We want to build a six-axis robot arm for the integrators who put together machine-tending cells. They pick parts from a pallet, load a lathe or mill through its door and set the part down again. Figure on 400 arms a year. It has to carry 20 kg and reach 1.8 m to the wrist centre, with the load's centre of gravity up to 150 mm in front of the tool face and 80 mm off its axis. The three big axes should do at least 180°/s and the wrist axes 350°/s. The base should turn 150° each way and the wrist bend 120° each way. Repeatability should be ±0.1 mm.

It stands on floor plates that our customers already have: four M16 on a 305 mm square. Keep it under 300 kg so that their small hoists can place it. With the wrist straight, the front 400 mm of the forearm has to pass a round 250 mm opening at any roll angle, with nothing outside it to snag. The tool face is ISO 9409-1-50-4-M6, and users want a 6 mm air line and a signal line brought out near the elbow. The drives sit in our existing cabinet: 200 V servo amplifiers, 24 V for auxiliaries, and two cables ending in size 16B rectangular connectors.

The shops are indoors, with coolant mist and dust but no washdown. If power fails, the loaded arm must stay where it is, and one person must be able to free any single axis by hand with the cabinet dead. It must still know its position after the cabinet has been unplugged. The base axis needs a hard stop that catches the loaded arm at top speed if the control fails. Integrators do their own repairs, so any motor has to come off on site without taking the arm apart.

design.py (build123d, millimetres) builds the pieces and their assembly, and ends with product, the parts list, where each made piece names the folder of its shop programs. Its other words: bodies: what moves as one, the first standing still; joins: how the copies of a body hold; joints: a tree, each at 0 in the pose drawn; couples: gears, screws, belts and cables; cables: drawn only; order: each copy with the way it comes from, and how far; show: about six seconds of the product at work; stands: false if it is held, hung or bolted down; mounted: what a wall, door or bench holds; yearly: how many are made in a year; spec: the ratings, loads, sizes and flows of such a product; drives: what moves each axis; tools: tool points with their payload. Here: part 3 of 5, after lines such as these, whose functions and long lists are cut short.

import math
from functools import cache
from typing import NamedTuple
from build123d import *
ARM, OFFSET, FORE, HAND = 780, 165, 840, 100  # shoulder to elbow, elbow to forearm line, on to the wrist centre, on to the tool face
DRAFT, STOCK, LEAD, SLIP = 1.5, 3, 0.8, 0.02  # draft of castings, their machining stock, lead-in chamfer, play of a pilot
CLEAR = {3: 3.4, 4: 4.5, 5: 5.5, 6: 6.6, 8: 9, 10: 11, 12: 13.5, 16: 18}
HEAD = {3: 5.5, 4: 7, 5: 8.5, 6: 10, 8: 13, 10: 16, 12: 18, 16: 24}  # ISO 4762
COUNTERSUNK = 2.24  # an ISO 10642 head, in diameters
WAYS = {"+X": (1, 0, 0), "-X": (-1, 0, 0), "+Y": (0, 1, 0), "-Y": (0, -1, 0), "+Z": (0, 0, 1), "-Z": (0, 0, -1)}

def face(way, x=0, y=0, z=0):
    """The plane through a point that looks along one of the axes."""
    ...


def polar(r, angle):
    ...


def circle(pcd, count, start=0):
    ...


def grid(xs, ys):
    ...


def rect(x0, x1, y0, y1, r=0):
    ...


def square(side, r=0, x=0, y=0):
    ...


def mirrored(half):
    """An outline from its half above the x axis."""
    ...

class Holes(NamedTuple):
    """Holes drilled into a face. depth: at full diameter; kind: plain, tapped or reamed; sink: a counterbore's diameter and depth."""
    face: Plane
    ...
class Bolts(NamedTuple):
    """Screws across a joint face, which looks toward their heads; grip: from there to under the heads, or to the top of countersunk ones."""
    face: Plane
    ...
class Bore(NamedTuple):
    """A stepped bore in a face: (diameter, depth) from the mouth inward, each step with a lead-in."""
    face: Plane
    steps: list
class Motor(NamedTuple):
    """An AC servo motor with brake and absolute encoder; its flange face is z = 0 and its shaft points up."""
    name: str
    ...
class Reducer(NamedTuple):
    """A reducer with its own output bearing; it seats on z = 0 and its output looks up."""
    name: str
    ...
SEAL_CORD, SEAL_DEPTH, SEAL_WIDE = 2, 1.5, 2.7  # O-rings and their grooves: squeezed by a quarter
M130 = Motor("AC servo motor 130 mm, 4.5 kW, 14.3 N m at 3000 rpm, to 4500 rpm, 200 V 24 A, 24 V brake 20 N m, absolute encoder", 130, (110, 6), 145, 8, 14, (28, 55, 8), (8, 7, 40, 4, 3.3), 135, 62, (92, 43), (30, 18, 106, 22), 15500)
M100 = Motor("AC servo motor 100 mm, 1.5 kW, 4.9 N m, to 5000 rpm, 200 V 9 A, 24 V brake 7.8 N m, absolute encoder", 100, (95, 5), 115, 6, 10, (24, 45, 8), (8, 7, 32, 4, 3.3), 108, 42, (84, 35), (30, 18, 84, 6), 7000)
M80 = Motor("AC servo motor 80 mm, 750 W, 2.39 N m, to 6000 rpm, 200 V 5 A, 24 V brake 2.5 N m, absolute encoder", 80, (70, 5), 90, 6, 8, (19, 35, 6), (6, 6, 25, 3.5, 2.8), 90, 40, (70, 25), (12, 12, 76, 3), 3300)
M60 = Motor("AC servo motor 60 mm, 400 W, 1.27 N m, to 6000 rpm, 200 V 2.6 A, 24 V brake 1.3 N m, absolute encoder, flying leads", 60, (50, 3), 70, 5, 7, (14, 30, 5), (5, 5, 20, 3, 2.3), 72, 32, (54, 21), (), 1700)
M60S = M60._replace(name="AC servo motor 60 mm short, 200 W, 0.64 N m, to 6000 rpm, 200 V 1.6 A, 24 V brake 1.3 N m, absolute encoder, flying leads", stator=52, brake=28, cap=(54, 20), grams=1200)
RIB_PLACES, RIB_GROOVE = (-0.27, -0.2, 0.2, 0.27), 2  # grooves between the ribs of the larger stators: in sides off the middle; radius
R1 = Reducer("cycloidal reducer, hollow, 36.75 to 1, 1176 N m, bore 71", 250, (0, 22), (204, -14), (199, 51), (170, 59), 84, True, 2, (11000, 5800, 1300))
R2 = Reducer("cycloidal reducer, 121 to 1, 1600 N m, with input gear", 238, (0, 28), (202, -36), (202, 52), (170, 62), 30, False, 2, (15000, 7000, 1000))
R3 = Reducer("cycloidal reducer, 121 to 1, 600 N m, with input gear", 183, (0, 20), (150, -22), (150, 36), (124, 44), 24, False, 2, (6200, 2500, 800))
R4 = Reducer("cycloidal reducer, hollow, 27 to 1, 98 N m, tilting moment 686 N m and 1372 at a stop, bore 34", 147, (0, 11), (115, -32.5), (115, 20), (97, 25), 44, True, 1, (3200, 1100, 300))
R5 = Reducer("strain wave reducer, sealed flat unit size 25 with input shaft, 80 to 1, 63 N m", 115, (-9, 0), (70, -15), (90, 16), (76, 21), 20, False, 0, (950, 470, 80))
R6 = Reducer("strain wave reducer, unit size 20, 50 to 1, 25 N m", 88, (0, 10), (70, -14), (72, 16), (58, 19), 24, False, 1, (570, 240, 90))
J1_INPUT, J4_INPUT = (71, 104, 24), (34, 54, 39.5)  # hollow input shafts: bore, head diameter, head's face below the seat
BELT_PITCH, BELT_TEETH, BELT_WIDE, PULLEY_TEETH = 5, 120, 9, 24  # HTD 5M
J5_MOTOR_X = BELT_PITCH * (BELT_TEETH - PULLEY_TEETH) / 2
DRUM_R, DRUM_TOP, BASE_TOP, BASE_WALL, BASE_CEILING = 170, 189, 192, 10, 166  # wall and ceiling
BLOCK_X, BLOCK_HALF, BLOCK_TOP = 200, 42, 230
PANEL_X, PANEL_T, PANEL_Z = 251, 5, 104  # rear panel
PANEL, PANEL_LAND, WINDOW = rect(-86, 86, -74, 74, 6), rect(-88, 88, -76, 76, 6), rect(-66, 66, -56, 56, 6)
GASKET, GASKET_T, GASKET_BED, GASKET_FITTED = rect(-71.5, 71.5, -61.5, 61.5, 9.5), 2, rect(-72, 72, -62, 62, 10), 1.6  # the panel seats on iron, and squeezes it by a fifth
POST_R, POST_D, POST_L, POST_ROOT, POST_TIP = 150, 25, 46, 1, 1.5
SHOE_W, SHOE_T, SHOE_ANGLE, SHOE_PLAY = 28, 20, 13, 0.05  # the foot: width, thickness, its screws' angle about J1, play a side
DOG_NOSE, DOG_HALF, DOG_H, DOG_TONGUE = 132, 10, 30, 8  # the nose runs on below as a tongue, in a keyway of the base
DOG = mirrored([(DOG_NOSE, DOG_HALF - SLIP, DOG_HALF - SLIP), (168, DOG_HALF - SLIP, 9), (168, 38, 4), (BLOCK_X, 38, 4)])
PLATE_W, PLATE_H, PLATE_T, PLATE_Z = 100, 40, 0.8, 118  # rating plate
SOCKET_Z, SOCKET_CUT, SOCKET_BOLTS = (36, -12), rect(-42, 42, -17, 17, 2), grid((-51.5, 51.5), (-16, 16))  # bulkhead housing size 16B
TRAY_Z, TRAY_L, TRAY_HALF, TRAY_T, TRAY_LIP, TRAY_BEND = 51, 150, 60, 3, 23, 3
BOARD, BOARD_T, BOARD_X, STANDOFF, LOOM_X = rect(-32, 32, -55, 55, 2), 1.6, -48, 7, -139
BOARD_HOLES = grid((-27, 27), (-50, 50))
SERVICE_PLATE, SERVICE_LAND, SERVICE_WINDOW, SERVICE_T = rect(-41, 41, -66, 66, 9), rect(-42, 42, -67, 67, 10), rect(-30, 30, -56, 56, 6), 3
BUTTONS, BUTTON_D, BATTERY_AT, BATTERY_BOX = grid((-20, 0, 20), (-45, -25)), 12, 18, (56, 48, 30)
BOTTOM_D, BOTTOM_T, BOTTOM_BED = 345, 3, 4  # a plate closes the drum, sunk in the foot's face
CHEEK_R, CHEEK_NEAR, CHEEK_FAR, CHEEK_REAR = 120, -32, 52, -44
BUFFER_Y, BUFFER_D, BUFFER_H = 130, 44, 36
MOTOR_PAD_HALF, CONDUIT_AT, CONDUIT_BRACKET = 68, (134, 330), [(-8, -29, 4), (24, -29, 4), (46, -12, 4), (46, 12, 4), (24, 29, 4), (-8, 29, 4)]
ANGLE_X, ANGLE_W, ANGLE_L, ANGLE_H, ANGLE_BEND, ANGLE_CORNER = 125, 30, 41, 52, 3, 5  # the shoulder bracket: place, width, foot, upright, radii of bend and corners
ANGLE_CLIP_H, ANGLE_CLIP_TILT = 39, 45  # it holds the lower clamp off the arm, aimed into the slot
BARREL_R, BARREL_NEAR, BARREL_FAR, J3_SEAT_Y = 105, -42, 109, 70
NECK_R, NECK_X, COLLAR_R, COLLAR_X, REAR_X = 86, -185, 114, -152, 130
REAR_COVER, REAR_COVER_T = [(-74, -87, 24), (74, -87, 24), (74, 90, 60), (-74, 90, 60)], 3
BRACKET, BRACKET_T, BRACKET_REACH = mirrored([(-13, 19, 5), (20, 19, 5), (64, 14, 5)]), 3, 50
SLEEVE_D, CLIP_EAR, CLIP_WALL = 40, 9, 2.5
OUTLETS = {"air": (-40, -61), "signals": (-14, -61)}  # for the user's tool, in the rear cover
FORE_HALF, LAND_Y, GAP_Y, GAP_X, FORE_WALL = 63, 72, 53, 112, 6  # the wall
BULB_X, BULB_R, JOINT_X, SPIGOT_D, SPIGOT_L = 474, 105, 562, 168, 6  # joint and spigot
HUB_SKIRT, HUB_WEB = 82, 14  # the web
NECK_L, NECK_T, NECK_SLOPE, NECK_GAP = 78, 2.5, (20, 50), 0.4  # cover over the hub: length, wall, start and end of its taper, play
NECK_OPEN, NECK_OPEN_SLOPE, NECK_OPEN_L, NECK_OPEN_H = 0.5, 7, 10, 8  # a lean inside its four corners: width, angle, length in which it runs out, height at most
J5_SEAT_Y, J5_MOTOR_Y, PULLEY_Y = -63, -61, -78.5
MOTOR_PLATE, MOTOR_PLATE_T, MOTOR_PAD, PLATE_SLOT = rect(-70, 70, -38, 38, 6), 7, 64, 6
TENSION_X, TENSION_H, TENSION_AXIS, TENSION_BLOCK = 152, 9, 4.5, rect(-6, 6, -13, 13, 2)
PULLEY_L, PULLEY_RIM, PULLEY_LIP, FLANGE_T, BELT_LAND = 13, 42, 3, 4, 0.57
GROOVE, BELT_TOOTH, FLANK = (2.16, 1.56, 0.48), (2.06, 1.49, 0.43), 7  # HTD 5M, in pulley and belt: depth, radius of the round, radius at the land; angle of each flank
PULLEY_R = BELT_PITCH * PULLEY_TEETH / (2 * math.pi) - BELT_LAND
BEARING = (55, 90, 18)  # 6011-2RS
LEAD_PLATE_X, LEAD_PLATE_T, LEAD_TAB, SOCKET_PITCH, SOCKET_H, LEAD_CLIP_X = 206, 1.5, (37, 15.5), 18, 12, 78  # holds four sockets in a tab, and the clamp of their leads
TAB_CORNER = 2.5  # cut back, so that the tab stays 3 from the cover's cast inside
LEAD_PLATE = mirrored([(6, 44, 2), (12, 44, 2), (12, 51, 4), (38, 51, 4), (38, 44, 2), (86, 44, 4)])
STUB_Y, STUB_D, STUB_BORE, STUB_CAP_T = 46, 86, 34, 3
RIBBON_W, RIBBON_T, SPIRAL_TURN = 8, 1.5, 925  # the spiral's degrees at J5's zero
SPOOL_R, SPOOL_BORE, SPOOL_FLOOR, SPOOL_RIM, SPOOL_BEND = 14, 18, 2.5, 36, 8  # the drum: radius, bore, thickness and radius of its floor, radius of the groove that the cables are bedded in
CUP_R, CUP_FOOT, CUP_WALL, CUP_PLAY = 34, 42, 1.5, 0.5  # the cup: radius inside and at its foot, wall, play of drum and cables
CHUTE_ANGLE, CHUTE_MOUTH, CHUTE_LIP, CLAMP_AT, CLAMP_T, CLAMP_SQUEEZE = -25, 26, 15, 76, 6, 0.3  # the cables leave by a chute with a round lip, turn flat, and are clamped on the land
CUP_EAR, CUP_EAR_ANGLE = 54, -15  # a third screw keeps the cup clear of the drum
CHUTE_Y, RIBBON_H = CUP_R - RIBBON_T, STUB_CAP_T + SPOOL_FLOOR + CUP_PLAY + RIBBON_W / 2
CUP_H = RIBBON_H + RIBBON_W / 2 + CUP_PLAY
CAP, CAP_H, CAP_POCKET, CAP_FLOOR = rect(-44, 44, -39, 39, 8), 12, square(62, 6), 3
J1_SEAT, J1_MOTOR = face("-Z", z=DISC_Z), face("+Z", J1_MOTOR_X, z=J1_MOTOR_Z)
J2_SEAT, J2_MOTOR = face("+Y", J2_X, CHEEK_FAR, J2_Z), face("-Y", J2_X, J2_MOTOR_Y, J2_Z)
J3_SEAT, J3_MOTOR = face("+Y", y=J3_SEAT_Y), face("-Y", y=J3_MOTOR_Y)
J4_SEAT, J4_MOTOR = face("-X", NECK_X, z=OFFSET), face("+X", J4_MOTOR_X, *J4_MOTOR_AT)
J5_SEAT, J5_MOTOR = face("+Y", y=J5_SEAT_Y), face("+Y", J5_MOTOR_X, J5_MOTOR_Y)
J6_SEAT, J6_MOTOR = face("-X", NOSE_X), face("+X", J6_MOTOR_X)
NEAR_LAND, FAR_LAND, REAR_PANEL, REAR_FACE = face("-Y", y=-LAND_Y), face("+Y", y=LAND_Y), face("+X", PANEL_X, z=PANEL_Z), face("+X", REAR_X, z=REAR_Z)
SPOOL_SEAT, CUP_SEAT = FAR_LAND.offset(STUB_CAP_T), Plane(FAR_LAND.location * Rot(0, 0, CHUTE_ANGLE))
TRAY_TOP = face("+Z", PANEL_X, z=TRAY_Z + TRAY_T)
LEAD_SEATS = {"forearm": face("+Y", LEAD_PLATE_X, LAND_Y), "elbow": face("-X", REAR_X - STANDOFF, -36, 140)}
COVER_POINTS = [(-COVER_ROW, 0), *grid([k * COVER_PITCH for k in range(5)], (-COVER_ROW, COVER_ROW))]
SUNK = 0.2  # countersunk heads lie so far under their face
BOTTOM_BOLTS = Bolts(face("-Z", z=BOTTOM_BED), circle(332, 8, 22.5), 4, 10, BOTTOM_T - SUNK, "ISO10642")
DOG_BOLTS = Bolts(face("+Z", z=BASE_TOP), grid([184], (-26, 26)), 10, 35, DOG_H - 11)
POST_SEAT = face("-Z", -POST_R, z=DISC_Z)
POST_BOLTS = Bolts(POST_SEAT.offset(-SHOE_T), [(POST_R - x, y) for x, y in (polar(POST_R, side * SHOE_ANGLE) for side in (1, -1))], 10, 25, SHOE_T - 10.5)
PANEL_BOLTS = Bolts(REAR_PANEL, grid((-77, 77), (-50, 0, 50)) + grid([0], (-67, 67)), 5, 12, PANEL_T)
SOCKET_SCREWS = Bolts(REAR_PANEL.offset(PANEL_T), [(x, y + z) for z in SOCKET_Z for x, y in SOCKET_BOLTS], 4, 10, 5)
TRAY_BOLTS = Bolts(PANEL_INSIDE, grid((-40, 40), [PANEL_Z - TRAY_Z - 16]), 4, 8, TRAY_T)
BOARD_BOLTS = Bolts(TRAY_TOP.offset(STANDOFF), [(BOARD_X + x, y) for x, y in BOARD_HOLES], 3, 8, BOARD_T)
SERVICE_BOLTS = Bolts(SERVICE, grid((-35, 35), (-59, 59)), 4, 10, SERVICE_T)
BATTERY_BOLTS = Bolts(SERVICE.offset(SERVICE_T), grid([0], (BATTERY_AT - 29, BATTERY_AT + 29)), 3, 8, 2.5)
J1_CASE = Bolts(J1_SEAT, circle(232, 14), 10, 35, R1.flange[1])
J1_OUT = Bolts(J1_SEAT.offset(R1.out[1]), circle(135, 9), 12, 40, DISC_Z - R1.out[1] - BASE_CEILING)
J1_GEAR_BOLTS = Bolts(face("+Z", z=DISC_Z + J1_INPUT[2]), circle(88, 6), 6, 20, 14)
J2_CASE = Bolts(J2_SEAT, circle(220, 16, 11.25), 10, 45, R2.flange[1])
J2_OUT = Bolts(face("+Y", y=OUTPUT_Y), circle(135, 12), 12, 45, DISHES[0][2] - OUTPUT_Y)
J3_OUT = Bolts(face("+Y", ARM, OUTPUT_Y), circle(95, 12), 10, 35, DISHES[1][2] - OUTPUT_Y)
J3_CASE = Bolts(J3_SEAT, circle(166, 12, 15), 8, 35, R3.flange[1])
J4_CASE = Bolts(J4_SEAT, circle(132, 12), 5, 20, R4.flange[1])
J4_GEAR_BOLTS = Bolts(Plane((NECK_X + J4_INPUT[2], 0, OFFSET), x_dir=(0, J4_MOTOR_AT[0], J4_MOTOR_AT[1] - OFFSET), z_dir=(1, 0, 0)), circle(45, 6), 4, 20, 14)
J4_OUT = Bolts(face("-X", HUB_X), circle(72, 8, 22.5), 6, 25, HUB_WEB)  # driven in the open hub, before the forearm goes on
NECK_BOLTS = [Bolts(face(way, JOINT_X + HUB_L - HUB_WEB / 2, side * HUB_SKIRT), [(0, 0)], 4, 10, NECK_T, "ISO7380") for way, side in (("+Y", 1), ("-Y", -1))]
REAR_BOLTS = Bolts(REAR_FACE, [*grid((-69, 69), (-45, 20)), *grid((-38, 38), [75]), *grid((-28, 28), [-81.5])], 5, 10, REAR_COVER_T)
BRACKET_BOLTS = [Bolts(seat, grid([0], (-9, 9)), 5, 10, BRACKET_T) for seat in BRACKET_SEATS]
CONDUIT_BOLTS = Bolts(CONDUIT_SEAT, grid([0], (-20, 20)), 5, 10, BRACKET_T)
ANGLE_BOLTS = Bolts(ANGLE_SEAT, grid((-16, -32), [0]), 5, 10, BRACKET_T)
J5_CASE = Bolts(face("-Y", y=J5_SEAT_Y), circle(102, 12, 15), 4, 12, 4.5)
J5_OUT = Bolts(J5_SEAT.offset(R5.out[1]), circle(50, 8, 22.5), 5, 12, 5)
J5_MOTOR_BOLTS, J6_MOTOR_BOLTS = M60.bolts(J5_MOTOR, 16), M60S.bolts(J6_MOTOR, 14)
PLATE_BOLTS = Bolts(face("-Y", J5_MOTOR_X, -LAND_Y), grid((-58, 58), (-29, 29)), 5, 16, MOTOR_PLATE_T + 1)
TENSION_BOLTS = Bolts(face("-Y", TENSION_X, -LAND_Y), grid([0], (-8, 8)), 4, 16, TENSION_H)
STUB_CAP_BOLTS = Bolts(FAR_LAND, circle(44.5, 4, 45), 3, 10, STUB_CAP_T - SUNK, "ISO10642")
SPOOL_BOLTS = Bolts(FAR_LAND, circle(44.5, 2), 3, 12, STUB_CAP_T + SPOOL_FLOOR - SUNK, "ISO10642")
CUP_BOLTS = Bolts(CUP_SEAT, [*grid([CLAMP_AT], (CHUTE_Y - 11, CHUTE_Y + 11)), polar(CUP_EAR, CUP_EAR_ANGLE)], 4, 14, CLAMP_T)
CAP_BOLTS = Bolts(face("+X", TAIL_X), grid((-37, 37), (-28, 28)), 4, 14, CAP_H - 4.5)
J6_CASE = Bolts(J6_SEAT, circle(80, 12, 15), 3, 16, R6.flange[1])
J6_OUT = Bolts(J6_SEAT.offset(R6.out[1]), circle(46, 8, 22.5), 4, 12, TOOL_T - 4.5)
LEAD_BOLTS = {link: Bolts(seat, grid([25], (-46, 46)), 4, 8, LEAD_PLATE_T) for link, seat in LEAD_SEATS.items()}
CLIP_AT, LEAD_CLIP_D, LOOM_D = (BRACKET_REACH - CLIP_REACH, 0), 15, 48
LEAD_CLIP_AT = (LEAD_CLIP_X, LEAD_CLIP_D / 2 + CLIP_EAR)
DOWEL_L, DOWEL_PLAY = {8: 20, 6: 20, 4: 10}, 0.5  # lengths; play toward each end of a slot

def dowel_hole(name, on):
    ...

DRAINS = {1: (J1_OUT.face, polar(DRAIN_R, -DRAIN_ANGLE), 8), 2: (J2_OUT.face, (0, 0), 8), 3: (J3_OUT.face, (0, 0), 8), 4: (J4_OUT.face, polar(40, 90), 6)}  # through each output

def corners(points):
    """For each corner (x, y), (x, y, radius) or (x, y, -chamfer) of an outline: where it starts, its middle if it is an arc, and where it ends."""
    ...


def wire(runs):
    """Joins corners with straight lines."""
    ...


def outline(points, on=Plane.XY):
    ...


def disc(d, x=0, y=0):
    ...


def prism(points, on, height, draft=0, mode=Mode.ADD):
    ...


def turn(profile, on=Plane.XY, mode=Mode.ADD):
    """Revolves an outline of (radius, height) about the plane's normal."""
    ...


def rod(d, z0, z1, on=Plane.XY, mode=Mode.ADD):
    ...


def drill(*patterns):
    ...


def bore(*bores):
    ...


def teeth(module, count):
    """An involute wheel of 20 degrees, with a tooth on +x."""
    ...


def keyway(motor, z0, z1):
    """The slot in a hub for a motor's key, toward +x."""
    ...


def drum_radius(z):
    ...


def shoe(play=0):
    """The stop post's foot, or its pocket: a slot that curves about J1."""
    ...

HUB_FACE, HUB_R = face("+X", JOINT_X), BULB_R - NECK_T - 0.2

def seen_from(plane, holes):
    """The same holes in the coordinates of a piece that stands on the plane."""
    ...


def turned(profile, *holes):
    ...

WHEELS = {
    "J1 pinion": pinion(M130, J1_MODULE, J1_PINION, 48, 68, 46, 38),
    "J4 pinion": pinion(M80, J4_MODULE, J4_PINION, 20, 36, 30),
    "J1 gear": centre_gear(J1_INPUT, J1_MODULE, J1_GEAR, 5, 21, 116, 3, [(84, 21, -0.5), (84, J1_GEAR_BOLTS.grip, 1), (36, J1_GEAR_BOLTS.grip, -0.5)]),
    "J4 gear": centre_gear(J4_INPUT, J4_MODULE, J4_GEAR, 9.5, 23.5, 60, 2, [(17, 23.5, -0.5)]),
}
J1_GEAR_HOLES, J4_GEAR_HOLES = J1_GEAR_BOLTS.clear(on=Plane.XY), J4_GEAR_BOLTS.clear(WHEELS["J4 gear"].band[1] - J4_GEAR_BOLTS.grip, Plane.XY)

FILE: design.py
def toothed(wheel, motor=None, holes=None):
    with BuildPart() as gear:
        turn(wheel.blank)
        extrude(Pos(0, 0, wheel.band[0] - 1) * (outline(square(300)) - teeth(wheel.module, wheel.count)), wheel.band[1] - wheel.band[0] + 2, dir=(0, 0, 1), mode=Mode.SUBTRACT)
        if motor:
            keyway(motor, 0, motor.shaft[1] + 2)
        else:
            drill(holes)
    return gear.part


def make_j1_pinion():
    return toothed(WHEELS["J1 pinion"], M130)


def make_j4_pinion():
    return toothed(WHEELS["J4 pinion"], M80)


def make_j1_gear():
    return toothed(WHEELS["J1 gear"], holes=J1_GEAR_HOLES)


def make_j4_gear():
    return toothed(WHEELS["J4 gear"], holes=J4_GEAR_HOLES)


PULLEY_HUB = J5_MOTOR_Y - M60.pilot[1] - 1 - PULLEY_Y  # the motor's pulley reaches back to the shaft's shoulder
GROOVES = [(k + 0.5) * 360 / PULLEY_TEETH for k in range(PULLEY_TEETH)]


def round_corner(radius):
    """Half the width between a tooth's flanks, carried on to the level of its tip."""
    return radius * math.tan(math.radians(45 - FLANK / 2))


def pulley_teeth():
    """The HTD 5M outline, five corners a groove: the crest before it, a tip, the two of its round bottom, and the other tip."""
    (deep, radius, tip), (cos, sin), half = GROOVE, polar(1, FLANK), 180 / PULLEY_TEETH
    angle = FLANK + math.degrees(math.asin((radius + tip - (PULLEY_R - deep + radius) * sin) / (PULLEY_R - tip)))
    out, across = Vector(*polar(1, angle)), Vector(sin, -cos)
    x, y, _ = out * (PULLEY_R - tip) + (out + across) * (tip / (1 + out.dot(across)))
    groove = [(*polar(PULLEY_R / polar(1, half - angle)[0], -half), PULLEY_R), (x, -y, tip), (PULLEY_R - deep, -round_corner(radius), radius), (PULLEY_R - deep, round_corner(radius), radius), (x, y, tip)]
    return [(c * u - s * v, s * u + c * v, r) for c, s in circle(2, PULLEY_TEETH) for u, v, r in groove]


def pulley_profile(hub, r_teeth=PULLEY_R):
    r = M60.shaft[0] / 2
    back = [(r, -hub, -0.5), (13, -hub, -0.5), (13, 0)] if hub else [(r, 0, -0.5)]
    return back + [(PULLEY_RIM / 2, 0), (PULLEY_RIM / 2, PULLEY_LIP), (r_teeth, PULLEY_LIP), (r_teeth, PULLEY_L), (r, PULLEY_L, -0.3)]


def pulley(hub):
    with BuildPart() as wheel:
        turn(pulley_profile(hub, PULLEY_R - GROOVE[0] - 1))
        extrude(Pos(0, 0, PULLEY_LIP) * Rot(0, 0, GROOVES[0]) * (outline(pulley_teeth()) - outline(disc(PULLEY_R))), PULLEY_L - PULLEY_LIP, dir=(0, 0, 1))
        keyway(M60, -hub, PULLEY_L)
    return wheel.part


# The flange clamps its pulley across the bore; at the screw's 7 kN it bends with about 300 MPa of 430. Its rim leads the belt in.
PULLEY_BOLT = Bolts(Plane.XY, [(0, 0)], 5, 12, FLANGE_T, "ISO10642")
FLANGE_PROFILE = [(0, 0), (PULLEY_R, 0), (PULLEY_RIM / 2, 0.4), (PULLEY_RIM / 2, FLANGE_T, -0.8), (0, FLANGE_T)]


def make_pulley_flange():
    return turned(FLANGE_PROFILE, PULLEY_BOLT.clear())


def make_motor_pulley():
    return pulley(PULLEY_HUB)


def make_reducer_pulley():
    return pulley(0)


# ---- Milled pieces
DOG_SEAT, CAP_SEAT = face("+Z", BLOCK_X, z=BASE_TOP), CAP_BOLTS.face
DOG_OUTLINE, DOG_HOLES = [(x - BLOCK_X, y, r) for x, y, r in DOG], seen_from(DOG_SEAT, DOG_BOLTS.clear(DOG_H - DOG_BOLTS.grip))
TONGUE = rect(DOG_NOSE - BLOCK_X, 0, SLIP - DOG_HALF, DOG_HALF - SLIP, DOG_HALF - SLIP)


def make_stop_dog():
    with BuildPart() as dog:
        prism(DOG_OUTLINE, Plane.XY, DOG_H)
        prism(TONGUE, Plane.XY, -DOG_TONGUE)
        drill(DOG_HOLES)
    return dog.part


POST_HOLES = seen_from(POST_SEAT, POST_BOLTS.clear(SHOE_T - POST_BOLTS.grip))


def make_stop_post():
    """Cut in one with its foot, from bar that is bought quenched and tempered."""
    r = POST_D / 2
    with BuildPart() as post:
        prism(shoe(SHOE_PLAY), Plane.XY, -SHOE_T)
        chamfer(post.faces().sort_by(Axis.Z)[0].edges(), LEAD)
        turn([(0, -1), (r + POST_ROOT, -1), (r + POST_ROOT, 0), (r, 0, POST_ROOT), (r, POST_L, -POST_TIP), (0, POST_L)])
        drill(POST_HOLES)
    return post.part


PAD_H = LAND_Y + J5_MOTOR_Y
PLATE_BORE = Bore(face("-Z", z=-PAD_H), [(M60.pilot[0], PAD_H + MOTOR_PLATE_T)])
PLATE_HOLES = J5_MOTOR_BOLTS.tapped(PAD_H + MOTOR_PLATE_T, PLATE_BORE.face)


def make_motor_plate():
    with BuildPart() as plate:
        prism(MOTOR_PLATE, Plane.XY, MOTOR_PLATE_T)
        prism(square(MOTOR_PAD, 6), face("-Z"), PAD_H)
        with BuildSketch():
            with Locations(PLATE_BOLTS.points):
                SlotCenterToCenter(PLATE_SLOT, CLEAR[5])
        extrude(amount=MOTOR_PLATE_T, mode=Mode.SUBTRACT)
        bore(PLATE_BORE)
        drill(PLATE_HOLES)
    return plate.part


TENSION_HOLES = [TENSION_BOLTS.clear(on=Plane.XY), Holes(face("-X", TENSION_BLOCK[0][0], z=TENSION_AXIS), [(0, 0)], 4, -2 * TENSION_BLOCK[0][0], "tapped")]


def make_tension_block():
    with BuildPart() as block:
        prism(TENSION_BLOCK, Plane.XY, TENSION_H)
        drill(*TENSION_HOLES)
    return block.part


CAP_HOLES, CAP_EDGE = CAP_BOLTS.clear(CAP_H - CAP_BOLTS.grip, Plane.XY), 1.5


def make_wrist_cap():
    with BuildPart() as cap:
        prism(CAP, Plane.XY, CAP_H)
        chamfer(cap.faces().sort_by(Axis.Z)[-1].edges(), CAP_EDGE)
        prism(CAP_POCKET, Plane.XY, CAP_H - CAP_FLOOR, mode=Mode.SUBTRACT)
        drill(CAP_HOLES)
    return cap.part


# ---- Moulded pieces
def neck_line(wall, start, end):
    """The neck cover's outside or, less its wall, its inside."""
    knee, foot = (z - wall * 0.3 for z in NECK_SLOPE)
    return [(BULB_R - wall, start), (BULB_R - wall, knee, 20 - wall), (HUB_SKIRT + NECK_T - wall, foot, 20 + wall), (HUB_SKIRT + NECK_T - wall, end)]


def neck_room(margin):
    """A shell's inside. At both ends it opens out toward the split, so that the mould's halves shut on a slope."""
    inside = neck_line(NECK_T, -margin, NECK_L + margin)
    with BuildPart() as room:
        turn([(0, -margin), *inside, (0, NECK_L + margin)])
        for r, end, inward in ((inside[0][0], 0, 1), (inside[-1][0], NECK_L, -1)):
            side = [(r + NECK_OPEN * (1 - along / NECK_OPEN_L), end + inward * along) for along in (-margin, NECK_OPEN_L + 2)]
            prism(side + [(-y, z) for y, z in side[::-1]], face("+X", NECK_GAP / 2), NECK_OPEN_H, NECK_OPEN_SLOPE)
    return room.part


def make_neck_cover():
    """One of two shells over the hub's screws, drawn toward +x."""
    lean = BULB_R * math.tan(math.radians(0.6))
    with BuildPart() as cover:
        turn([(0, 0), *neck_line(0, 0, NECK_L), (0, NECK_L)])
        add(neck_room(5), mode=Mode.SUBTRACT)
        prism([(NECK_GAP / 2, NECK_GAP), (BULB_R, NECK_GAP + lean), (BULB_R, NECK_L - lean), (NECK_GAP / 2, NECK_L)], face("-Y", y=120), 240, mode=Mode.INTERSECT)
        drill(seen_from(HUB_FACE, NECK_BOLTS[0].clear()))
    return cover.part


# ---- Printed pieces
def make_lead_drum():
    """Its floor covers the bearing cap. The cables rise through its bore, and leave along a groove that runs out clockwise into its rim."""
    pilot, top = STUB_BORE / 2 - 0.3, CUP_H - CUP_PLAY - STUB_CAP_T
    with BuildPart() as drum:
        turn([(pilot - 3, -2.5), (pilot, -2.5, -0.5), (pilot, 0), (SPOOL_RIM, 0), (SPOOL_RIM, SPOOL_FLOOR), (SPOOL_BORE / 2 + 0.5, SPOOL_FLOOR), (SPOOL_BORE / 2 + 0.5, 1.5)])
        with BuildSketch(Plane.XY.offset(SPOOL_FLOOR)) as wall:
            Circle(SPOOL_R)
            Circle(SPOOL_BORE / 2, mode=Mode.SUBTRACT)
            SlotArc(Edge.make_three_point_arc((0, 0), (SPOOL_BEND, -SPOOL_BEND), (0, -2 * SPOOL_BEND)), 2 * RIBBON_T + 0.2, mode=Mode.SUBTRACT)
            fillet([v for v in wall.vertices() if v.Y < -0.01], 0.8)
        extrude(amount=top - SPOOL_FLOOR)
        drill(seen_from(SPOOL_SEAT, SPOOL_BOLTS.clear(SUNK)))
    return drum.part


def make_lead_cup():
    """Lines the room of the cables' spiral, and keeps them off the cover; its tail is their chute and their clamp."""
    top, ledge, wide, end = CUP_H + CUP_WALL, RIBBON_H - RIBBON_W / 2, RIBBON_W / 2 + CUP_PLAY, CLAMP_AT - 7
    outer, inner, (back, down) = CUP_R, CUP_R - 2 * RIBBON_T, polar(20, 35)
    with BuildPart() as cup:
        turn([(0, 0), (CUP_FOOT, 0), (CUP_FOOT, ledge, 2), (CUP_R + CUP_WALL, top, 2), (0, top)])
        prism([(0, CHUTE_Y - wide - 3), (end, CHUTE_Y - wide - 3, 2), (end, CHUTE_Y + wide + 3, 2), (CHUTE_MOUTH, CHUTE_Y + wide + 3, 20), (0, outer)], Plane.XY, top)
        prism(rect(end - 3, CLAMP_AT + 7, CHUTE_Y - 17, CHUTE_Y + 17, 5), Plane.XY, CLAMP_T)
        prism(rect(0, CUP_EAR + 7, -7, 7, 5), Plane.XY.rotated((0, 0, CUP_EAR_ANGLE)), CLAMP_T)
        turn([(0, 0), (SPOOL_RIM + 1, 0), (SPOOL_RIM + 1, ledge), (CUP_R, ledge), (CUP_R, CUP_H), (0, CUP_H)], mode=Mode.SUBTRACT)
        prism([(0, outer), (CHUTE_MOUTH - back, inner - down), (CHUTE_MOUTH, inner, CHUTE_LIP), (CHUTE_MOUTH + 8, inner, 10), (CHUTE_MOUTH + 20, CHUTE_Y - wide, 10), (end - 2, CHUTE_Y - wide),
               (end - 2, CHUTE_Y + wide), (CHUTE_MOUTH + 20, CHUTE_Y + wide, 10), (CHUTE_MOUTH + 8, outer, 10)], Plane.XY, CUP_H, mode=Mode.SUBTRACT)
        prism(rect(end - 5, CLAMP_AT + 8, CHUTE_Y - wide, CHUTE_Y + wide), Plane.XY, 2 * RIBBON_T - CLAMP_SQUEEZE, mode=Mode.SUBTRACT)
        drill(CUP_BOLTS.clear(on=Plane.XY))
    return cup.part


# ---- Flat pieces: thickness, outline and cut-outs
def punched(points, d):
    return [disc(d, x, y) for x, y in points]


CLINCH = {3: (4.2, 6.3, 1.5), 6: (8.7, 11, 4)}  # hole, body, height
STANDOFFS, FITTING_HOLE = {3: 4.2, 4: 7.1, 6: 8.7}, 12.2  # holes of the pressed standoffs; of the buttons and sockets
LEAD_STANDOFFS = [tuple(REAR_FACE.to_local_coords(LEAD_SEATS["elbow"].from_local_coords(p)))[:2] for p in LEAD_BOLTS["elbow"].points]

BATTERY_CUT = rect(-BATTERY_BOX[0] / 2 - 0.3, BATTERY_BOX[0] / 2 + 0.3, BATTERY_AT - BATTERY_BOX[1] / 2 - 0.3, BATTERY_AT + BATTERY_BOX[1] / 2 + 0.3, 3)
PANEL_TAPS = [SOCKET_SCREWS.tapped(PANEL_T, face("+Z", z=PANEL_T)), Holes(face("+Z", z=PANEL_T), [(x, -y) for x, y in TRAY_BOLTS.points], 4, PANEL_T, "tapped")]
FLATS = {
    "panel": (PANEL_T, PANEL, punched(PANEL_BOLTS.points, CLEAR[5]) + [[(x, y + z, r) for x, y, r in SOCKET_CUT] for z in SOCKET_Z]),
    "bottom plate": (BOTTOM_T, disc(BOTTOM_D), []),
    "gasket": (GASKET_T, GASKET, [WINDOW]),
    "elbow cover": (REAR_COVER_T, REAR_COVER, punched(REAR_BOLTS.points, CLEAR[5]) + punched(LEAD_STANDOFFS, STANDOFFS[4]) + punched(OUTLETS.values(), FITTING_HOLE)),
    "service plate": (SERVICE_T, SERVICE_PLATE, punched(SERVICE_BOLTS.points, CLEAR[4]) + punched(BUTTONS, FITTING_HOLE) + punched(BATTERY_BOLTS.points, CLINCH[3][0]) + [BATTERY_CUT]),
    "conduit bracket": (BRACKET_T, CONDUIT_BRACKET, punched(CONDUIT_BOLTS.points, CLEAR[5]) + punched([CLIP_AT], CLINCH[6][0])),
    "bracket": (BRACKET_T, BRACKET, punched(BRACKET_BOLTS[0].points, CLEAR[5]) + punched([CLIP_AT], CLINCH[6][0])),
    "bearing cap": (STUB_CAP_T, disc(BEARING[0] + 7), punched(SPOOL_BOLTS.points, CLEAR[3]) + [disc(STUB_BORE)]),
    "board": (BOARD_T, BOARD, punched(BOARD_HOLES, 3.2)),
}


def flat(thickness, shape, cuts, *holes):
    with BuildPart() as plate:
        extrude(Face(outline(shape).outer_wire(), [outline(cut).outer_wire() for cut in cuts]), thickness, dir=(0, 0, 1))
        if holes:
            drill(*holes)
    return plate.part


def make_connector_panel():
    return flat(*FLATS["panel"], *PANEL_TAPS)


BOTTOM_HOLES = BOTTOM_BOLTS.clear(SUNK, Plane.XY)


def make_bottom_plate():
    return flat(*FLATS["bottom plate"], BOTTOM_HOLES)


def make_panel_gasket():
    return flat(*FLATS["gasket"])


def make_elbow_cover():
    return flat(*FLATS["elbow cover"])


def make_harness_bracket():
    return flat(*FLATS["bracket"])


def make_conduit_bracket():
    return flat(*FLATS["conduit bracket"])


def make_service_plate():
    return flat(*FLATS["service plate"])


BEARING_CAP_HOLES = STUB_CAP_BOLTS.clear(SUNK, Plane.XY)


def make_bearing_cap():
    return flat(*FLATS["bearing cap"], BEARING_CAP_HOLES)


def make_board():
    return flat(*FLATS["board"])


TRAY_SEAT = TRAY_TOP.offset(-TRAY_T)
TRAY_STANDOFFS = {3: BOARD_BOLTS.points, 6: [(LOOM_X, LOOM_D / 2 + CLIP_EAR)]}
TRAY_HOLES = [*[Holes(face("+Z", z=TRAY_T), points, STANDOFFS[m], TRAY_T) for m, points in TRAY_STANDOFFS.items()], seen_from(TRAY_SEAT, TRAY_BOLTS.clear())]


def make_tray():
    with BuildPart() as tray:
        prism([(-TRAY_L, 0), (0, 0, TRAY_BEND + TRAY_T), (0, TRAY_LIP), (-TRAY_T, TRAY_LIP), (-TRAY_T, TRAY_T, TRAY_BEND), (-TRAY_L, TRAY_T)], face("-Y", y=TRAY_HALF), 2 * TRAY_HALF)
        drill(*TRAY_HOLES)
    return tray.part


ANGLE_HOLES = [ANGLE_BOLTS.clear(on=Plane.XY), Holes(face("+X", z=ANGLE_CLIP_H), [(0, 0)], CLINCH[6][0], BRACKET_T)]


def make_shoulder_bracket():
    t = BRACKET_T
    with BuildPart() as bracket:
        prism([(-ANGLE_L, 0), (0, 0, ANGLE_BEND + t), (0, ANGLE_H), (-t, ANGLE_H), (-t, t, ANGLE_BEND), (-ANGLE_L, t)], face("-Y", y=ANGLE_W / 2), ANGLE_W)
        ends = [bracket.faces().sort_by(Axis.X)[0], bracket.faces().sort_by(Axis.Z)[-1]]
        fillet([e for end in ends for e in end.edges().sort_by(SortBy.LENGTH)[:2]], ANGLE_CORNER)
        drill(*ANGLE_HOLES)
    return bracket.part


SOCKET_ROW = [(k - 1.5) * SOCKET_PITCH for k in range(4)]
LEAD_PLATE_HOLES = [Holes(face("+Z", z=LEAD_PLATE_T), points, d, LEAD_PLATE_T) for points, d in ((LEAD_BOLTS["forearm"].points, CLEAR[4]), ([LEAD_CLIP_AT], CLINCH[6][0]))]


def make_lead_plate():
    """The sockets drop into open slots, so that a motor comes away with its leads."""
    (half, high), t = LEAD_TAB, LEAD_PLATE_T
    with BuildPart() as plate:
        prism([(0, 0, 2 * t), (LEAD_PLATE[0][0], 0), (LEAD_PLATE[0][0], t), (t, t, t), (t, high), (0, high)], face("-Y", y=half), 2 * half)
        prism(LEAD_PLATE, Plane.XY, t)
        for y in SOCKET_ROW:
            prism(rect(y - FITTING_HOLE / 2, y + FITTING_HOLE / 2, SOCKET_H - FITTING_HOLE / 2, 2 * high, FITTING_HOLE / 2), face("+X"), t, mode=Mode.SUBTRACT)
        for side in (1, -1):
            prism([(side * half, high - TAB_CORNER), (side * half, high), (side * (half - TAB_CORNER), high)], face("+X"), t, mode=Mode.SUBTRACT)
        drill(*LEAD_PLATE_HOLES)
    return plate.part


PLATE_R = drum_radius(PLATE_Z) + 0.1


def make_rating_plate():
    half = math.degrees(PLATE_W / 2 / (PLATE_R + PLATE_T / 2))
    with BuildPart() as plate:
        revolve(Rot(0, 0, -half) * outline(rect(PLATE_R, PLATE_R + PLATE_T, -PLATE_H / 2, PLATE_H / 2), Plane.XZ), Axis.Z, 2 * half)
    return plate.part


# ---- Bought drives
GAP = 0.05  # play in a unit's own bearings


def groove(d, z):
    """An O-ring's groove in a pilot, as part of a profile that rises."""
    return [(d / 2 - depth, z + side * SEAL_WIDE / 2) for depth, side in ((0, -1), (SEAL_DEPTH, -1), (SEAL_DEPTH, 1), (0, 1))]


def motor_outline(motor, side):
    """A square with its corners cut back for the flange screws."""
    h, n = side / 2, motor.pcd / 8 ** 0.5 - HEAD[motor.m] / 2 - 1.5
    return [(c * x - s * y, s * x + c * y, r) for c, s in ((1, 0), (0, 1), (-1, 0), (0, -1)) for x, y, r in ((h, n - 3, 2), (n, n, HEAD[motor.m] / 2), (n - 3, h, 2))]


def sockets(motor):
    """The motor's power socket and its encoder socket, if it has them."""
    if not motor.socket:
        return []
    thread, signal, behind, boss = motor.socket
    power = Holes(face("+X", motor.side / 2 + boss, z=-behind), [(0, 0)], thread, 8, "tapped", False, pitch=1, run_on=9)
    return [power, power._replace(face=face("+X", motor.cap[0] / 2 + 8, z=-motor.stator - motor.brake - motor.cap[1] / 2), d=signal)]


def motor_seal_z(motor):
    return motor.pilot[1] / 2 + 0.1


def make_motor_stator(motor):
    pilot, shaft = motor.pilot[0] - 2 * SLIP, motor.shaft[0] / 2
    with BuildPart() as stator:
        prism(square(motor.side, max(8, motor.side / 12)), face("-Z"), motor.flange)
        prism(motor_outline(motor, motor.side), face("-Z", z=-motor.flange), motor.stator - motor.flange)
        turn([(0, 0), (pilot / 2, 0), *(groove(pilot, motor_seal_z(motor)) if motor.side >= 80 else []), (pilot / 2, motor.pilot[1], -0.3), (0, motor.pilot[1])])
        if motor.side >= 100:
            with BuildSketch(Plane.XY.offset(-motor.flange - 6)):
                with PolarLocations(motor.side / 2, 4):
                    with Locations([(0, share * motor.side) for share in RIB_PLACES]):
                        Circle(RIB_GROOVE)
            extrude(amount=-motor.stator, mode=Mode.SUBTRACT)
        for socket in sockets(motor)[:1]:
            prism(square(socket.d + 12, 3), socket.face.offset(-motor.socket[3] - 3), motor.socket[3] + 3)
        turn([(0, 10), (shaft + 3 + GAP, 10), (shaft + 3 + GAP, -motor.flange - 4), (motor.side / 4 + 0.5, -motor.flange - 4), (motor.side / 4 + 0.5, -motor.stator), (0, -motor.stator)], mode=Mode.SUBTRACT)
        drill(motor.bolts(face("-Z"), 0).clear(), *sockets(motor)[:1])
    return stator.part


def make_motor_brake(motor):
    with BuildPart() as brake:
        prism(motor_outline(motor, motor.side - 2), face("-Z", z=-motor.stator), motor.brake)
        chamfer(brake.faces().sort_by(Axis.Z)[0].edges(), 1)
        rod(motor.shaft[0] + 2 * GAP, -motor.stator - motor.brake, 0, mode=Mode.SUBTRACT)
    return brake.part


def make_motor_encoder(motor):
    top, (d, length) = -motor.stator - motor.brake, motor.cap
    with BuildPart() as encoder:
        turn([(0, top - length), (d / 2, top - length, 3), (d / 2, top), (motor.shaft[0] / 2 + 1, top), (motor.shaft[0] / 2 + 1, top - 9), (0, top - 9)])
        if motor.side >= 100:
            with BuildSketch(Plane.XY.offset(top - 5)):  # cooling flutes
                with Locations(circle(d, 28)[3:-2]):
                    Circle(2.5)
            extrude(amount=-length, mode=Mode.SUBTRACT)
            with BuildSketch(Plane.XY.offset(top - length)):  # the raised lid over the encoder and its lead
                Circle(0.34 * d)
                Rectangle(d / 2 + 5, 0.3 * d, align=(Align.MIN, Align.CENTER))
            extrude(amount=-2)
        for socket in sockets(motor)[1:]:  # on a lug that runs the cap's length
            prism(mirrored([(d / 2 - 14, socket.d / 2 + 10), (d / 2 + 8, socket.d / 2 + 5, 2)]), Plane.XY.offset(top - length), length)
            drill(socket)
    return encoder.part


def key_seat(motor):
    """Where the key lies in the motor's shaft."""
    return Plane((motor.shaft[0] / 2 - motor.key[3], 0, motor.shaft[1] - 3 - motor.key[2] / 2), x_dir=(0, 0, 1), z_dir=(1, 0, 0))


def key_outline(width, length):
    return rect(-length / 2, length / 2, -width / 2, width / 2, width / 2)


def shaft_end(motor):
    return Holes(face("+Z", z=motor.shaft[1]), [(0, 0)], motor.shaft[2], 2.5 * motor.shaft[2], "tapped", False)


def make_motor_rotor(motor):
    r, magnets, tail = motor.shaft[0] / 2, motor.side / 4, -motor.stator - motor.brake - 8
    with BuildPart() as rotor:
        turn([(0, tail), (r, tail), (r, GAP - motor.stator), (magnets, GAP - motor.stator), (magnets, -motor.flange - 4 - GAP), (r + 3, -motor.flange - 4 - GAP), (r + 3, motor.pilot[1] + 1), (r - 0.005, motor.pilot[1] + 1),
              (r - 0.005, motor.shaft[1], -LEAD), (0, motor.shaft[1])])
        prism(key_outline(motor.key[0], motor.key[2]), key_seat(motor), 10, mode=Mode.SUBTRACT)
        drill(shaft_end(motor))
    return rotor.part


def make_key(width, height, length):
    with BuildPart() as key:
        prism(key_outline(width, length), Plane.XY, height)
        chamfer(key.edges().filter_by(Plane.XY), 0.3)
    return key.part


class Drive(NamedTuple):
    """One axis. The carrier holds motor and reducer case; the other link is bolted to the output. Each seat is in its own link's coordinates."""
    carrier: str
    other: str
    motor: Motor
    motor_at: Plane  # the shaft along z, the sockets toward x
    reducer: Reducer
    seat: Plane
    output_seat: Plane
    case_holes: list
    output_holes: list
    input_holes: list = []


def motor_on(seat, sockets_way):
    return Plane(seat.origin, x_dir=WAYS[sockets_way], z_dir=-seat.z_dir)


NOSE_TAPS = Holes(NEAR_LAND, COVER_POINTS[:3], 4, -R5.flange[0], "tapped")
J5_SHAFT_END = J5_SEAT_Y - PULLEY_Y + PULLEY_L - 0.5
DRIVES = {
    1: Drive("turntable", "base", M130, motor_on(J1_MOTOR, "-Y"), R1, J1_SEAT, J1_SEAT, [J1_CASE.clear()], [J1_OUT.tapped(), dowel_hole("J1", J1_OUT.face)], [J1_GEAR_BOLTS.tapped()]),
    2: Drive("turntable", "upper arm", M130, motor_on(J2_MOTOR, "-Z"), R2, J2_SEAT, face("+Y", y=CHEEK_FAR), [J2_CASE.clear()], [J2_OUT.tapped(), dowel_hole("J2", J2_OUT.face)]),
    3: Drive("elbow", "upper arm", M100, motor_on(J3_MOTOR, "-X"), R3, J3_SEAT, face("+Y", ARM, J3_SEAT_Y), [J3_CASE.clear()], [J3_OUT.tapped(), dowel_hole("J3", J3_OUT.face)]),
    4: Drive("elbow", "forearm", M80, motor_on(J4_MOTOR, "+Z"), R4, J4_SEAT, face("-X", FORE + NECK_X), [J4_CASE.clear()], [J4_OUT.tapped(), dowel_hole("J4", J4_OUT.face)], [J4_GEAR_BOLTS.tapped()]),
    5: Drive("forearm", "wrist", M60, motor_on(J5_MOTOR, "+X"), R5, J5_SEAT, J5_SEAT, [J5_CASE.clear(-R5.flange[0] - J5_CASE.grip), NOSE_TAPS], [J5_OUT.tapped(), dowel_hole("J5", J5_OUT.face)], [Holes(face("-Y", y=J5_SEAT_Y - J5_SHAFT_END), [(0, 0)], 5, 12, "tapped", False)]),
    6: Drive("wrist", "flange", M60S, motor_on(J6_MOTOR, "+Y"), R6, J6_SEAT, J6_SEAT, [J6_CASE.clear()], [J6_OUT.tapped(), dowel_hole("J6", J6_OUT.face)]),
}
for k, (on_output, at, d) in DRAINS.items():  # a hollow output's drain lies off the axis, and has a seat for an O-ring of its own
    DRIVES[k].output_holes.append(Holes(on_output, [at], d, 0.7 * DRIVES[k].reducer.out[1], sink=(d + 3 * SEAL_CORD, SEAL_DEPTH) if DRIVES[k].reducer.hollow else ()))
END_SCREWS = {1: (25, 7, "ISO7380"), 2: (25, 6, "ISO4762"), 3: (25, 6, "ISO4762"), 4: (16, 5, "ISO10642"), 6: (12, 2.5, "ISO4762")}  # in the motors' shafts: length, grip
SHORT_KEY = (5, 5, 10)
SHORT_KEY_SEAT = Plane((M60.shaft[0] / 2 - M60.key[3], 0, 0.5 + SHORT_KEY[2] / 2 - J5_SHAFT_END), x_dir=(0, 0, 1), z_dir=(1, 0, 0))


def end_screw(k):
    motor = DRIVES[k].motor
    return Bolts(DRIVES[k].motor_at.offset(motor.shaft[1] + 1), [(0, 0)], motor.shaft[2], *END_SCREWS[k])


def split_z(reducer):
    """Where the output begins, inside the case."""
    return reducer.out[1] * 0.3


def reducer_seals(reducer):
    """Diameter and place of the O-rings on a greased reducer's two pilots."""
    return [(reducer.back[0], -5), (reducer.out[0], reducer.out[1] - 2.4)][:reducer.rings]


def make_reducer_case(drive):
    r = drive.reducer
    back, front, race = r.back[0] / 2 - SLIP, r.front[0] / 2 - SLIP, r.out[0] / 2 + 4
    with BuildPart() as case:
        turn([(r.journal / 2 + GAP, r.back[1]), (back, r.back[1], -LEAD), *(groove(2 * back, reducer_seals(r)[0][1]) if reducer_seals(r) else []), (back, r.flange[0]), (r.od / 2, r.flange[0], -0.5), (r.od / 2, r.flange[1], -0.5), (front, r.flange[1]),
              (front, r.front[1], -LEAD), (r.out[0] / 2 + 0.5, r.front[1]), (r.out[0] / 2 + 0.5, r.front[1] - 3), (race + GAP, r.front[1] - 3), (race + GAP, split_z(r) - GAP), (r.journal / 2 + GAP, split_z(r) - GAP)])
        drill(*(seen_from(drive.seat, h) for h in drive.case_holes))
    return case.part


def make_reducer_output(drive):
    r = drive.reducer
    out, race, z = r.out[0] / 2 - SLIP, r.out[0] / 2 + 4, split_z(r)
    middle = [(r.journal / 2 + GAP, r.out[1]), (r.journal / 2 + GAP, z + 3 + GAP)] if r.hollow else [(0, r.out[1]), (0, z + 3 + GAP)]
    with BuildPart() as output:
        turn([(r.journal / 2 + 3 + GAP, z), (race, z), (race, r.front[1] - 3 - GAP), (out, r.front[1] - 3 - GAP), *(groove(2 * out, reducer_seals(r)[1][1]) if reducer_seals(r)[1:] else []), (out, r.out[1], -0.5), *middle, (r.journal / 2 + 3 + GAP, z + 3 + GAP)])
        drill(*(seen_from(drive.output_seat, h) for h in drive.output_holes))
    return output.part


def make_reducer_input(drive):
    r, motor, z = drive.reducer, drive.motor, split_z(drive.reducer)
    journal, under = r.journal / 2, r.back[1] - GAP
    collar = [(journal, z), (journal + 3, z), (journal + 3, z + 3)]
    with BuildPart() as shaft:
        if r.hollow:  # with a head for the centre gear
            bore_d, head, end = J1_INPUT if r is R1 else J4_INPUT
            turn([(bore_d / 2, -end), (head / 2 - SLIP, -end, -0.5), (head / 2 - SLIP, under), (journal, under), *collar, (journal, z + 3), (journal, r.out[1] - 1), (bore_d / 2, r.out[1] - 1)])
        elif r is R5:  # with a keyed end for the pulley
            end, neck = -J5_SHAFT_END, motor.shaft[0] / 2 - 0.005
            turn([(0, end), (neck, end, -0.3), (neck, PULLEY_Y - J5_SEAT_Y), (journal, PULLEY_Y - J5_SEAT_Y), *collar, (0, z + 3)])
            prism(key_outline(SHORT_KEY[0], SHORT_KEY[2]), SHORT_KEY_SEAT, 10, mode=Mode.SUBTRACT)
        else:  # keyed to the motor's shaft and drawn onto its shoulder by the end screw; it goes in with the motor
            flange = drive.seat.to_local_coords(drive.motor_at.origin).Z
            start, end, sleeve = flange + motor.pilot[1] + 1, flange + motor.shaft[1] + 1, max(motor.shaft[0] / 2 + 6, journal + 1)
            turn([(motor.shaft[0] / 2, start, -LEAD), (sleeve, start, -0.5), (sleeve, under), (journal, under), (journal, z + 3, -LEAD), (0, z + 3), (0, end), (motor.shaft[0] / 2, end)])
            keyway(motor, start, end)
            screw = end_screw(next(k for k in DRIVES if DRIVES[k] is drive))
            drill(screw.clear(z + 3 - end - screw.grip, Plane.XY.offset(end)))
        if drive.input_holes:
            drill(*(seen_from(drive.seat, h) for h in drive.input_holes))
    return shaft.part


# ---- Other bought pieces
BUTTON = {4: (7.6, 2.2, 2.5), 5: (9.5, 2.75, 3), 6: (10.5, 3.3, 4), 8: (14, 4.4, 5)}  # ISO 7380 heads and their keys
SUNK_KEYS = {3: 2, 4: 2.5, 5: 3, 6: 4}  # ISO 10642
KEYS = {3: 2.5, 4: 3, 5: 4, 6: 5, 8: 6, 10: 8, 12: 10}


def hexagon(flats):
    return circle(flats / math.cos(math.radians(30)), 6)


def make_countersunk_screw(m, length):
    d = COUNTERSUNK * m
    with BuildPart() as screw:
        turn([(0, -length), (m / 2, -length, -m / 10), (m / 2, (m - d) / 2), (d / 2, 0), (0, 0)])
        prism(hexagon(SUNK_KEYS[m]), face("-Z"), 0.4 * m, mode=Mode.SUBTRACT)
    return screw.part


@cache
def make_screw(m, length, standard="ISO4762"):
    if standard == "ISO10642":
        return make_countersunk_screw(m, length)
    d, height, key = BUTTON[m] if standard == "ISO7380" else (HEAD[m], m * (0.7 if standard == "ISO4017" else 1), KEYS[m])
    head = {"ISO4762": [(d / 2, 0), (d / 2, height, -m / 10)], "ISO7380": [(d / 2, 0), (d / 2, height / 5), (d / 2.6, height * 0.75), (d / 4.5, height)], "ISO4017": []}[standard]
    with BuildPart() as screw:
        turn([(0, -length), (m / 2, -length, -m / 10), (m / 2, 0), *head, (0, height if head else 0)])
        if head:
            prism(hexagon(key), face("-Z", z=height), height * 0.55, mode=Mode.SUBTRACT)
        else:
            prism(hexagon(d), Plane.XY, height)
    return screw.part


def make_lock_nut():
    with BuildPart() as nut:
        prism(hexagon(HEAD[4]), Plane.XY, 3.2)
        rod(4, 0, 4, mode=Mode.SUBTRACT)
    return nut.part


def make_washer(bore_d, d, thickness):
    return turned(rect(bore_d / 2, d / 2, 0, thickness))


def make_j4_end_washer():  # its screw is drawn to 11 kN, and is countersunk to clear the gear chamber's cast wall
    _, d, thickness = END_WASHERS[4]
    return turned(rect(0, d / 2, 0, thickness), end_screw(4).clear(on=Plane.XY))


def make_dowel(d):
    return turned([(0, 0), (d / 2, 0, -d / 10), (d / 2, DOWEL_L[d], -d / 10), (0, DOWEL_L[d])])


def make_clinch_nut(m):
    hole, body, height = CLINCH[m]
    return turned([(m / 2, -0.9), (hole / 2, -0.9), (hole / 2, 0), (body / 2, 0), (body / 2, height), (m / 2, height)])


def make_o_ring(bore_d):
    with BuildPart() as ring:
        Torus((bore_d + SEAL_CORD) / 2, SEAL_CORD / 2)
    return ring.part


def make_shaft_seal(d, outer, width):
    """The air side lies on z = 0."""
    r, h = d / 2, (outer - d) / 2
    return turned([(r + 0.25 * h, 0), (r + h, 0, -0.5), (r + h, width, -0.5), (r + 0.72 * h, width), (r + 0.72 * h, 0.3 * width), (r + 0.35 * h, 0.3 * width), (r + 0.35 * h, 0.9 * width), (r + 0.2 * h, 0.95 * width), (r, 0.72 * width)])


def make_inner_ring():
    return turned(rect(BEARING[0] / 2, BEARING[0] / 2 + 5.5, 0, BEARING[2], -0.3))


def make_outer_ring():
    """With its balls and seals."""
    inner, race = BEARING[0] / 2 + 5.5 + GAP, BEARING[1] / 2 - 5
    return turned([(inner, 0.5), (race, 0.5), (race, 0), (BEARING[1] / 2, 0, -1), (BEARING[1] / 2, BEARING[2], -1), (race, BEARING[2]), (race, BEARING[2] - 0.5), (inner, BEARING[2] - 0.5)])


def make_belt():
    """Round the reducer's pulley at the origin and the motor's on +x."""
    pitch_r = PULLEY_R + BELT_LAND

    def at(s, depth):
        side, s = (1, s) if s < BELT_PITCH * BELT_TEETH / 2 else (-1, s - BELT_PITCH * BELT_TEETH / 2)
        x, y = polar(PULLEY_R - depth, 90 - math.degrees(max(s - J5_MOTOR_X, 0) / pitch_r))
        return J5_MOTOR_X / 2 + side * (min(s, J5_MOTOR_X) + x - J5_MOTOR_X / 2), side * y

    high, radius, root = BELT_TOOTH
    top = round_corner(radius)
    foot = top + high * math.tan(math.radians(FLANK))
    rise, left, right, fall = corners([(-BELT_PITCH, 0), (-foot, 0, root), (-top, high, radius), (top, high, radius), (foot, 0, root), (BELT_PITCH, 0)])[1:-1]
    tooth = [rise, (left[0], left[2], right[2]), fall]
    back = pitch_r + 1.2
    with BuildPart() as belt:
        inside = wire([[Vector(*at((k + 0.5) * BELT_PITCH + p.X, p.Y)) for p in arc] for k in range(BELT_TEETH) for arc in tooth])
        extrude(Face(outline(rect(-back, J5_MOTOR_X + back, -back, back, back)).outer_wire(), [inside]), BELT_WIDE, dir=(0, 0, 1))
    return belt.part


def make_buffer():
    return turned([(0, -14), (5, -14, -1), (5, 0), (BUFFER_D / 2, 0), (BUFFER_D / 2, 3), (BUFFER_D / 2 - 2, BUFFER_H, 12), (0, BUFFER_H)])


def make_grease_nipple():
    with BuildPart() as nipple:
        turn([(0, -5.5), (5, -5.5, -0.6), (5, 0), (3, 0), (3, 3), (2.45, 4.4), (2.45, 5.8), (3.25, 6.8), (3.25, 7.9), (1.6, 10.5), (0, 10.5)])
        prism(hexagon(11), Plane.XY, 3)
    return nipple.part


GREASE_PLUG = (10, 6.5)  # thread, length


def make_screw_plug(d, length):
    with BuildPart() as plug:
        turn([(0, -length), (d / 2, -length, -0.6), (d / 2, 0), (0, 0)])
        prism(hexagon(d / 2), face("-Z"), 4, mode=Mode.SUBTRACT)
    return plug.part


POWER_PLUG, ENCODER_PLUG, SMALL_PLUG = (30, 62, 52), (18, 30, 30), (12, 28, 0)  # thread, height of the bend, length of the outlet


def make_plug(thread, height, outlet):
    """A keyed round plug with a coupling nut; an angled one leads its cable toward +x."""
    r, nut = thread / 2, thread / 2 + min(thread / 8, 3)
    with BuildPart() as plug:
        turn([(0, -7), (r, -7, -0.5), (r, 0), (nut, 0, -1), (nut, 0.3 * height, -1), (r, 0.3 * height), (r, 0.45 * height), (r + 1.5, 0.45 * height), (r + 1.5, 0.55 * height), (r - 0.5, 0.55 * height),
              (r - 0.5, height + r * bool(outlet), r * 0.6 if outlet else 1), (0, height + r * bool(outlet))])
        if outlet:
            turn([(0, 0), (r - 2, 0), (r - 2, 0.55 * outlet), (r + 1.5, 0.55 * outlet, -1), (r + 1.5, 0.85 * outlet, -1), (r - 3, 0.85 * outlet), (r - 3, outlet), (0, outlet)], face("+X", z=height))
    return plug.part


FITTING_HEAD, FITTING_TAIL = 10, 11  # of an M12 socket or air union, before and behind its panel's face
SOCKET_THREAD = Holes(face("+Z", z=FITTING_HEAD), [(0, 0)], 12, 8, "tapped", pitch=1)


def make_panel_socket():
    """On the end of a lead, which leaves its tail."""
    return turned([(0, -FITTING_TAIL), (6, -FITTING_TAIL, -0.5), (6, 0), (7.5, 0), (7.5, FITTING_HEAD, -0.5), (6, FITTING_HEAD), (6, FITTING_HEAD - SOCKET_THREAD.depth), (0, FITTING_HEAD - SOCKET_THREAD.depth)])


def make_air_union():
    with BuildPart() as union:
        turn([(2, -FITTING_TAIL), (6, -FITTING_TAIL, -0.5), (6, FITTING_HEAD - 2), (4.5, FITTING_HEAD - 2), (4.5, FITTING_HEAD), (3, FITTING_HEAD), (3, 0), (2, 0)])
        extrude(outline(hexagon(14)) - outline(disc(11)), 4, dir=(0, 0, 1))
    return union.part


def make_panel_nut():
    with BuildPart() as nut:
        prism(hexagon(14), Plane.XY, 3)
        rod(12, 0, 3, mode=Mode.SUBTRACT)
    return nut.part


BUTTON_DEPTH = 23


def make_release_button():
    r = BUTTON_D / 2
    return turned([(0, -BUTTON_DEPTH), (3, -BUTTON_DEPTH), (3, -18), (r - 1, -18), (r - 1, -12), (r, -12), (r, 0), (r + 1, 0), (r + 1, 1.5, -0.8), (4.5, 1.5), (4.5, 1.8), (0, 1.8)])


def make_bulkhead_socket():
    with BuildPart() as socket:
        prism(rect(-57, 57, -22, 22, 4), Plane.XY, SOCKET_SCREWS.grip)
        prism(rect(-46.5, 46.5, -21, 21, 4), Plane.XY, 29)
        prism(rect(-41.5, 41.5, -16.5, 16.5, 2), face("-Z"), 16)
        prism(rect(-42, 42, -17, 17, 2), face("-Z", z=29), 12, mode=Mode.SUBTRACT)
        with Locations([(x, y, 21) for x, y in grid(range(-28, 29, 8), (-8, 0, 8))]):
            Cylinder(1.25, 9)
        for side in (1, -1):  # pegs of the locking lever
            rod(5, 46, 51, face("+X" if side > 0 else "-X", z=20))
        drill(Holes(face("+Z", z=SOCKET_SCREWS.grip), SOCKET_BOLTS, CLEAR[4], SOCKET_SCREWS.grip))
    return socket.part


def make_battery_box():
    """It hangs in the service plate, and its lid opens outside with a coin."""
    wide, high, deep = BATTERY_BOX
    with BuildPart() as box:
        prism(rect(-wide / 2, wide / 2, -high / 2, high / 2, 3), Plane.XY, -deep)
        prism(rect(-wide / 2 - 4, wide / 2 + 4, -high / 2 - 9, high / 2 + 9, 6), Plane.XY, BATTERY_BOLTS.grip)
        prism(rect(-wide / 2, wide / 2, -high / 2, high / 2, 3), Plane.XY, 7)
        rod(12, 0, 9)
        prism(rect(-6, 6, -1, 1), face("+Z", z=7.5), 2, mode=Mode.SUBTRACT)
        drill(BATTERY_BOLTS._replace(points=[(0, y - BATTERY_AT) for _, y in BATTERY_BOLTS.points]).clear(on=Plane.XY))
    return box.part


LUG_SLEEVE, LUG_RISE = (6.7, 13, 26.5), 3.5  # diameter; from and to, off the screw's axis; its height over the seat
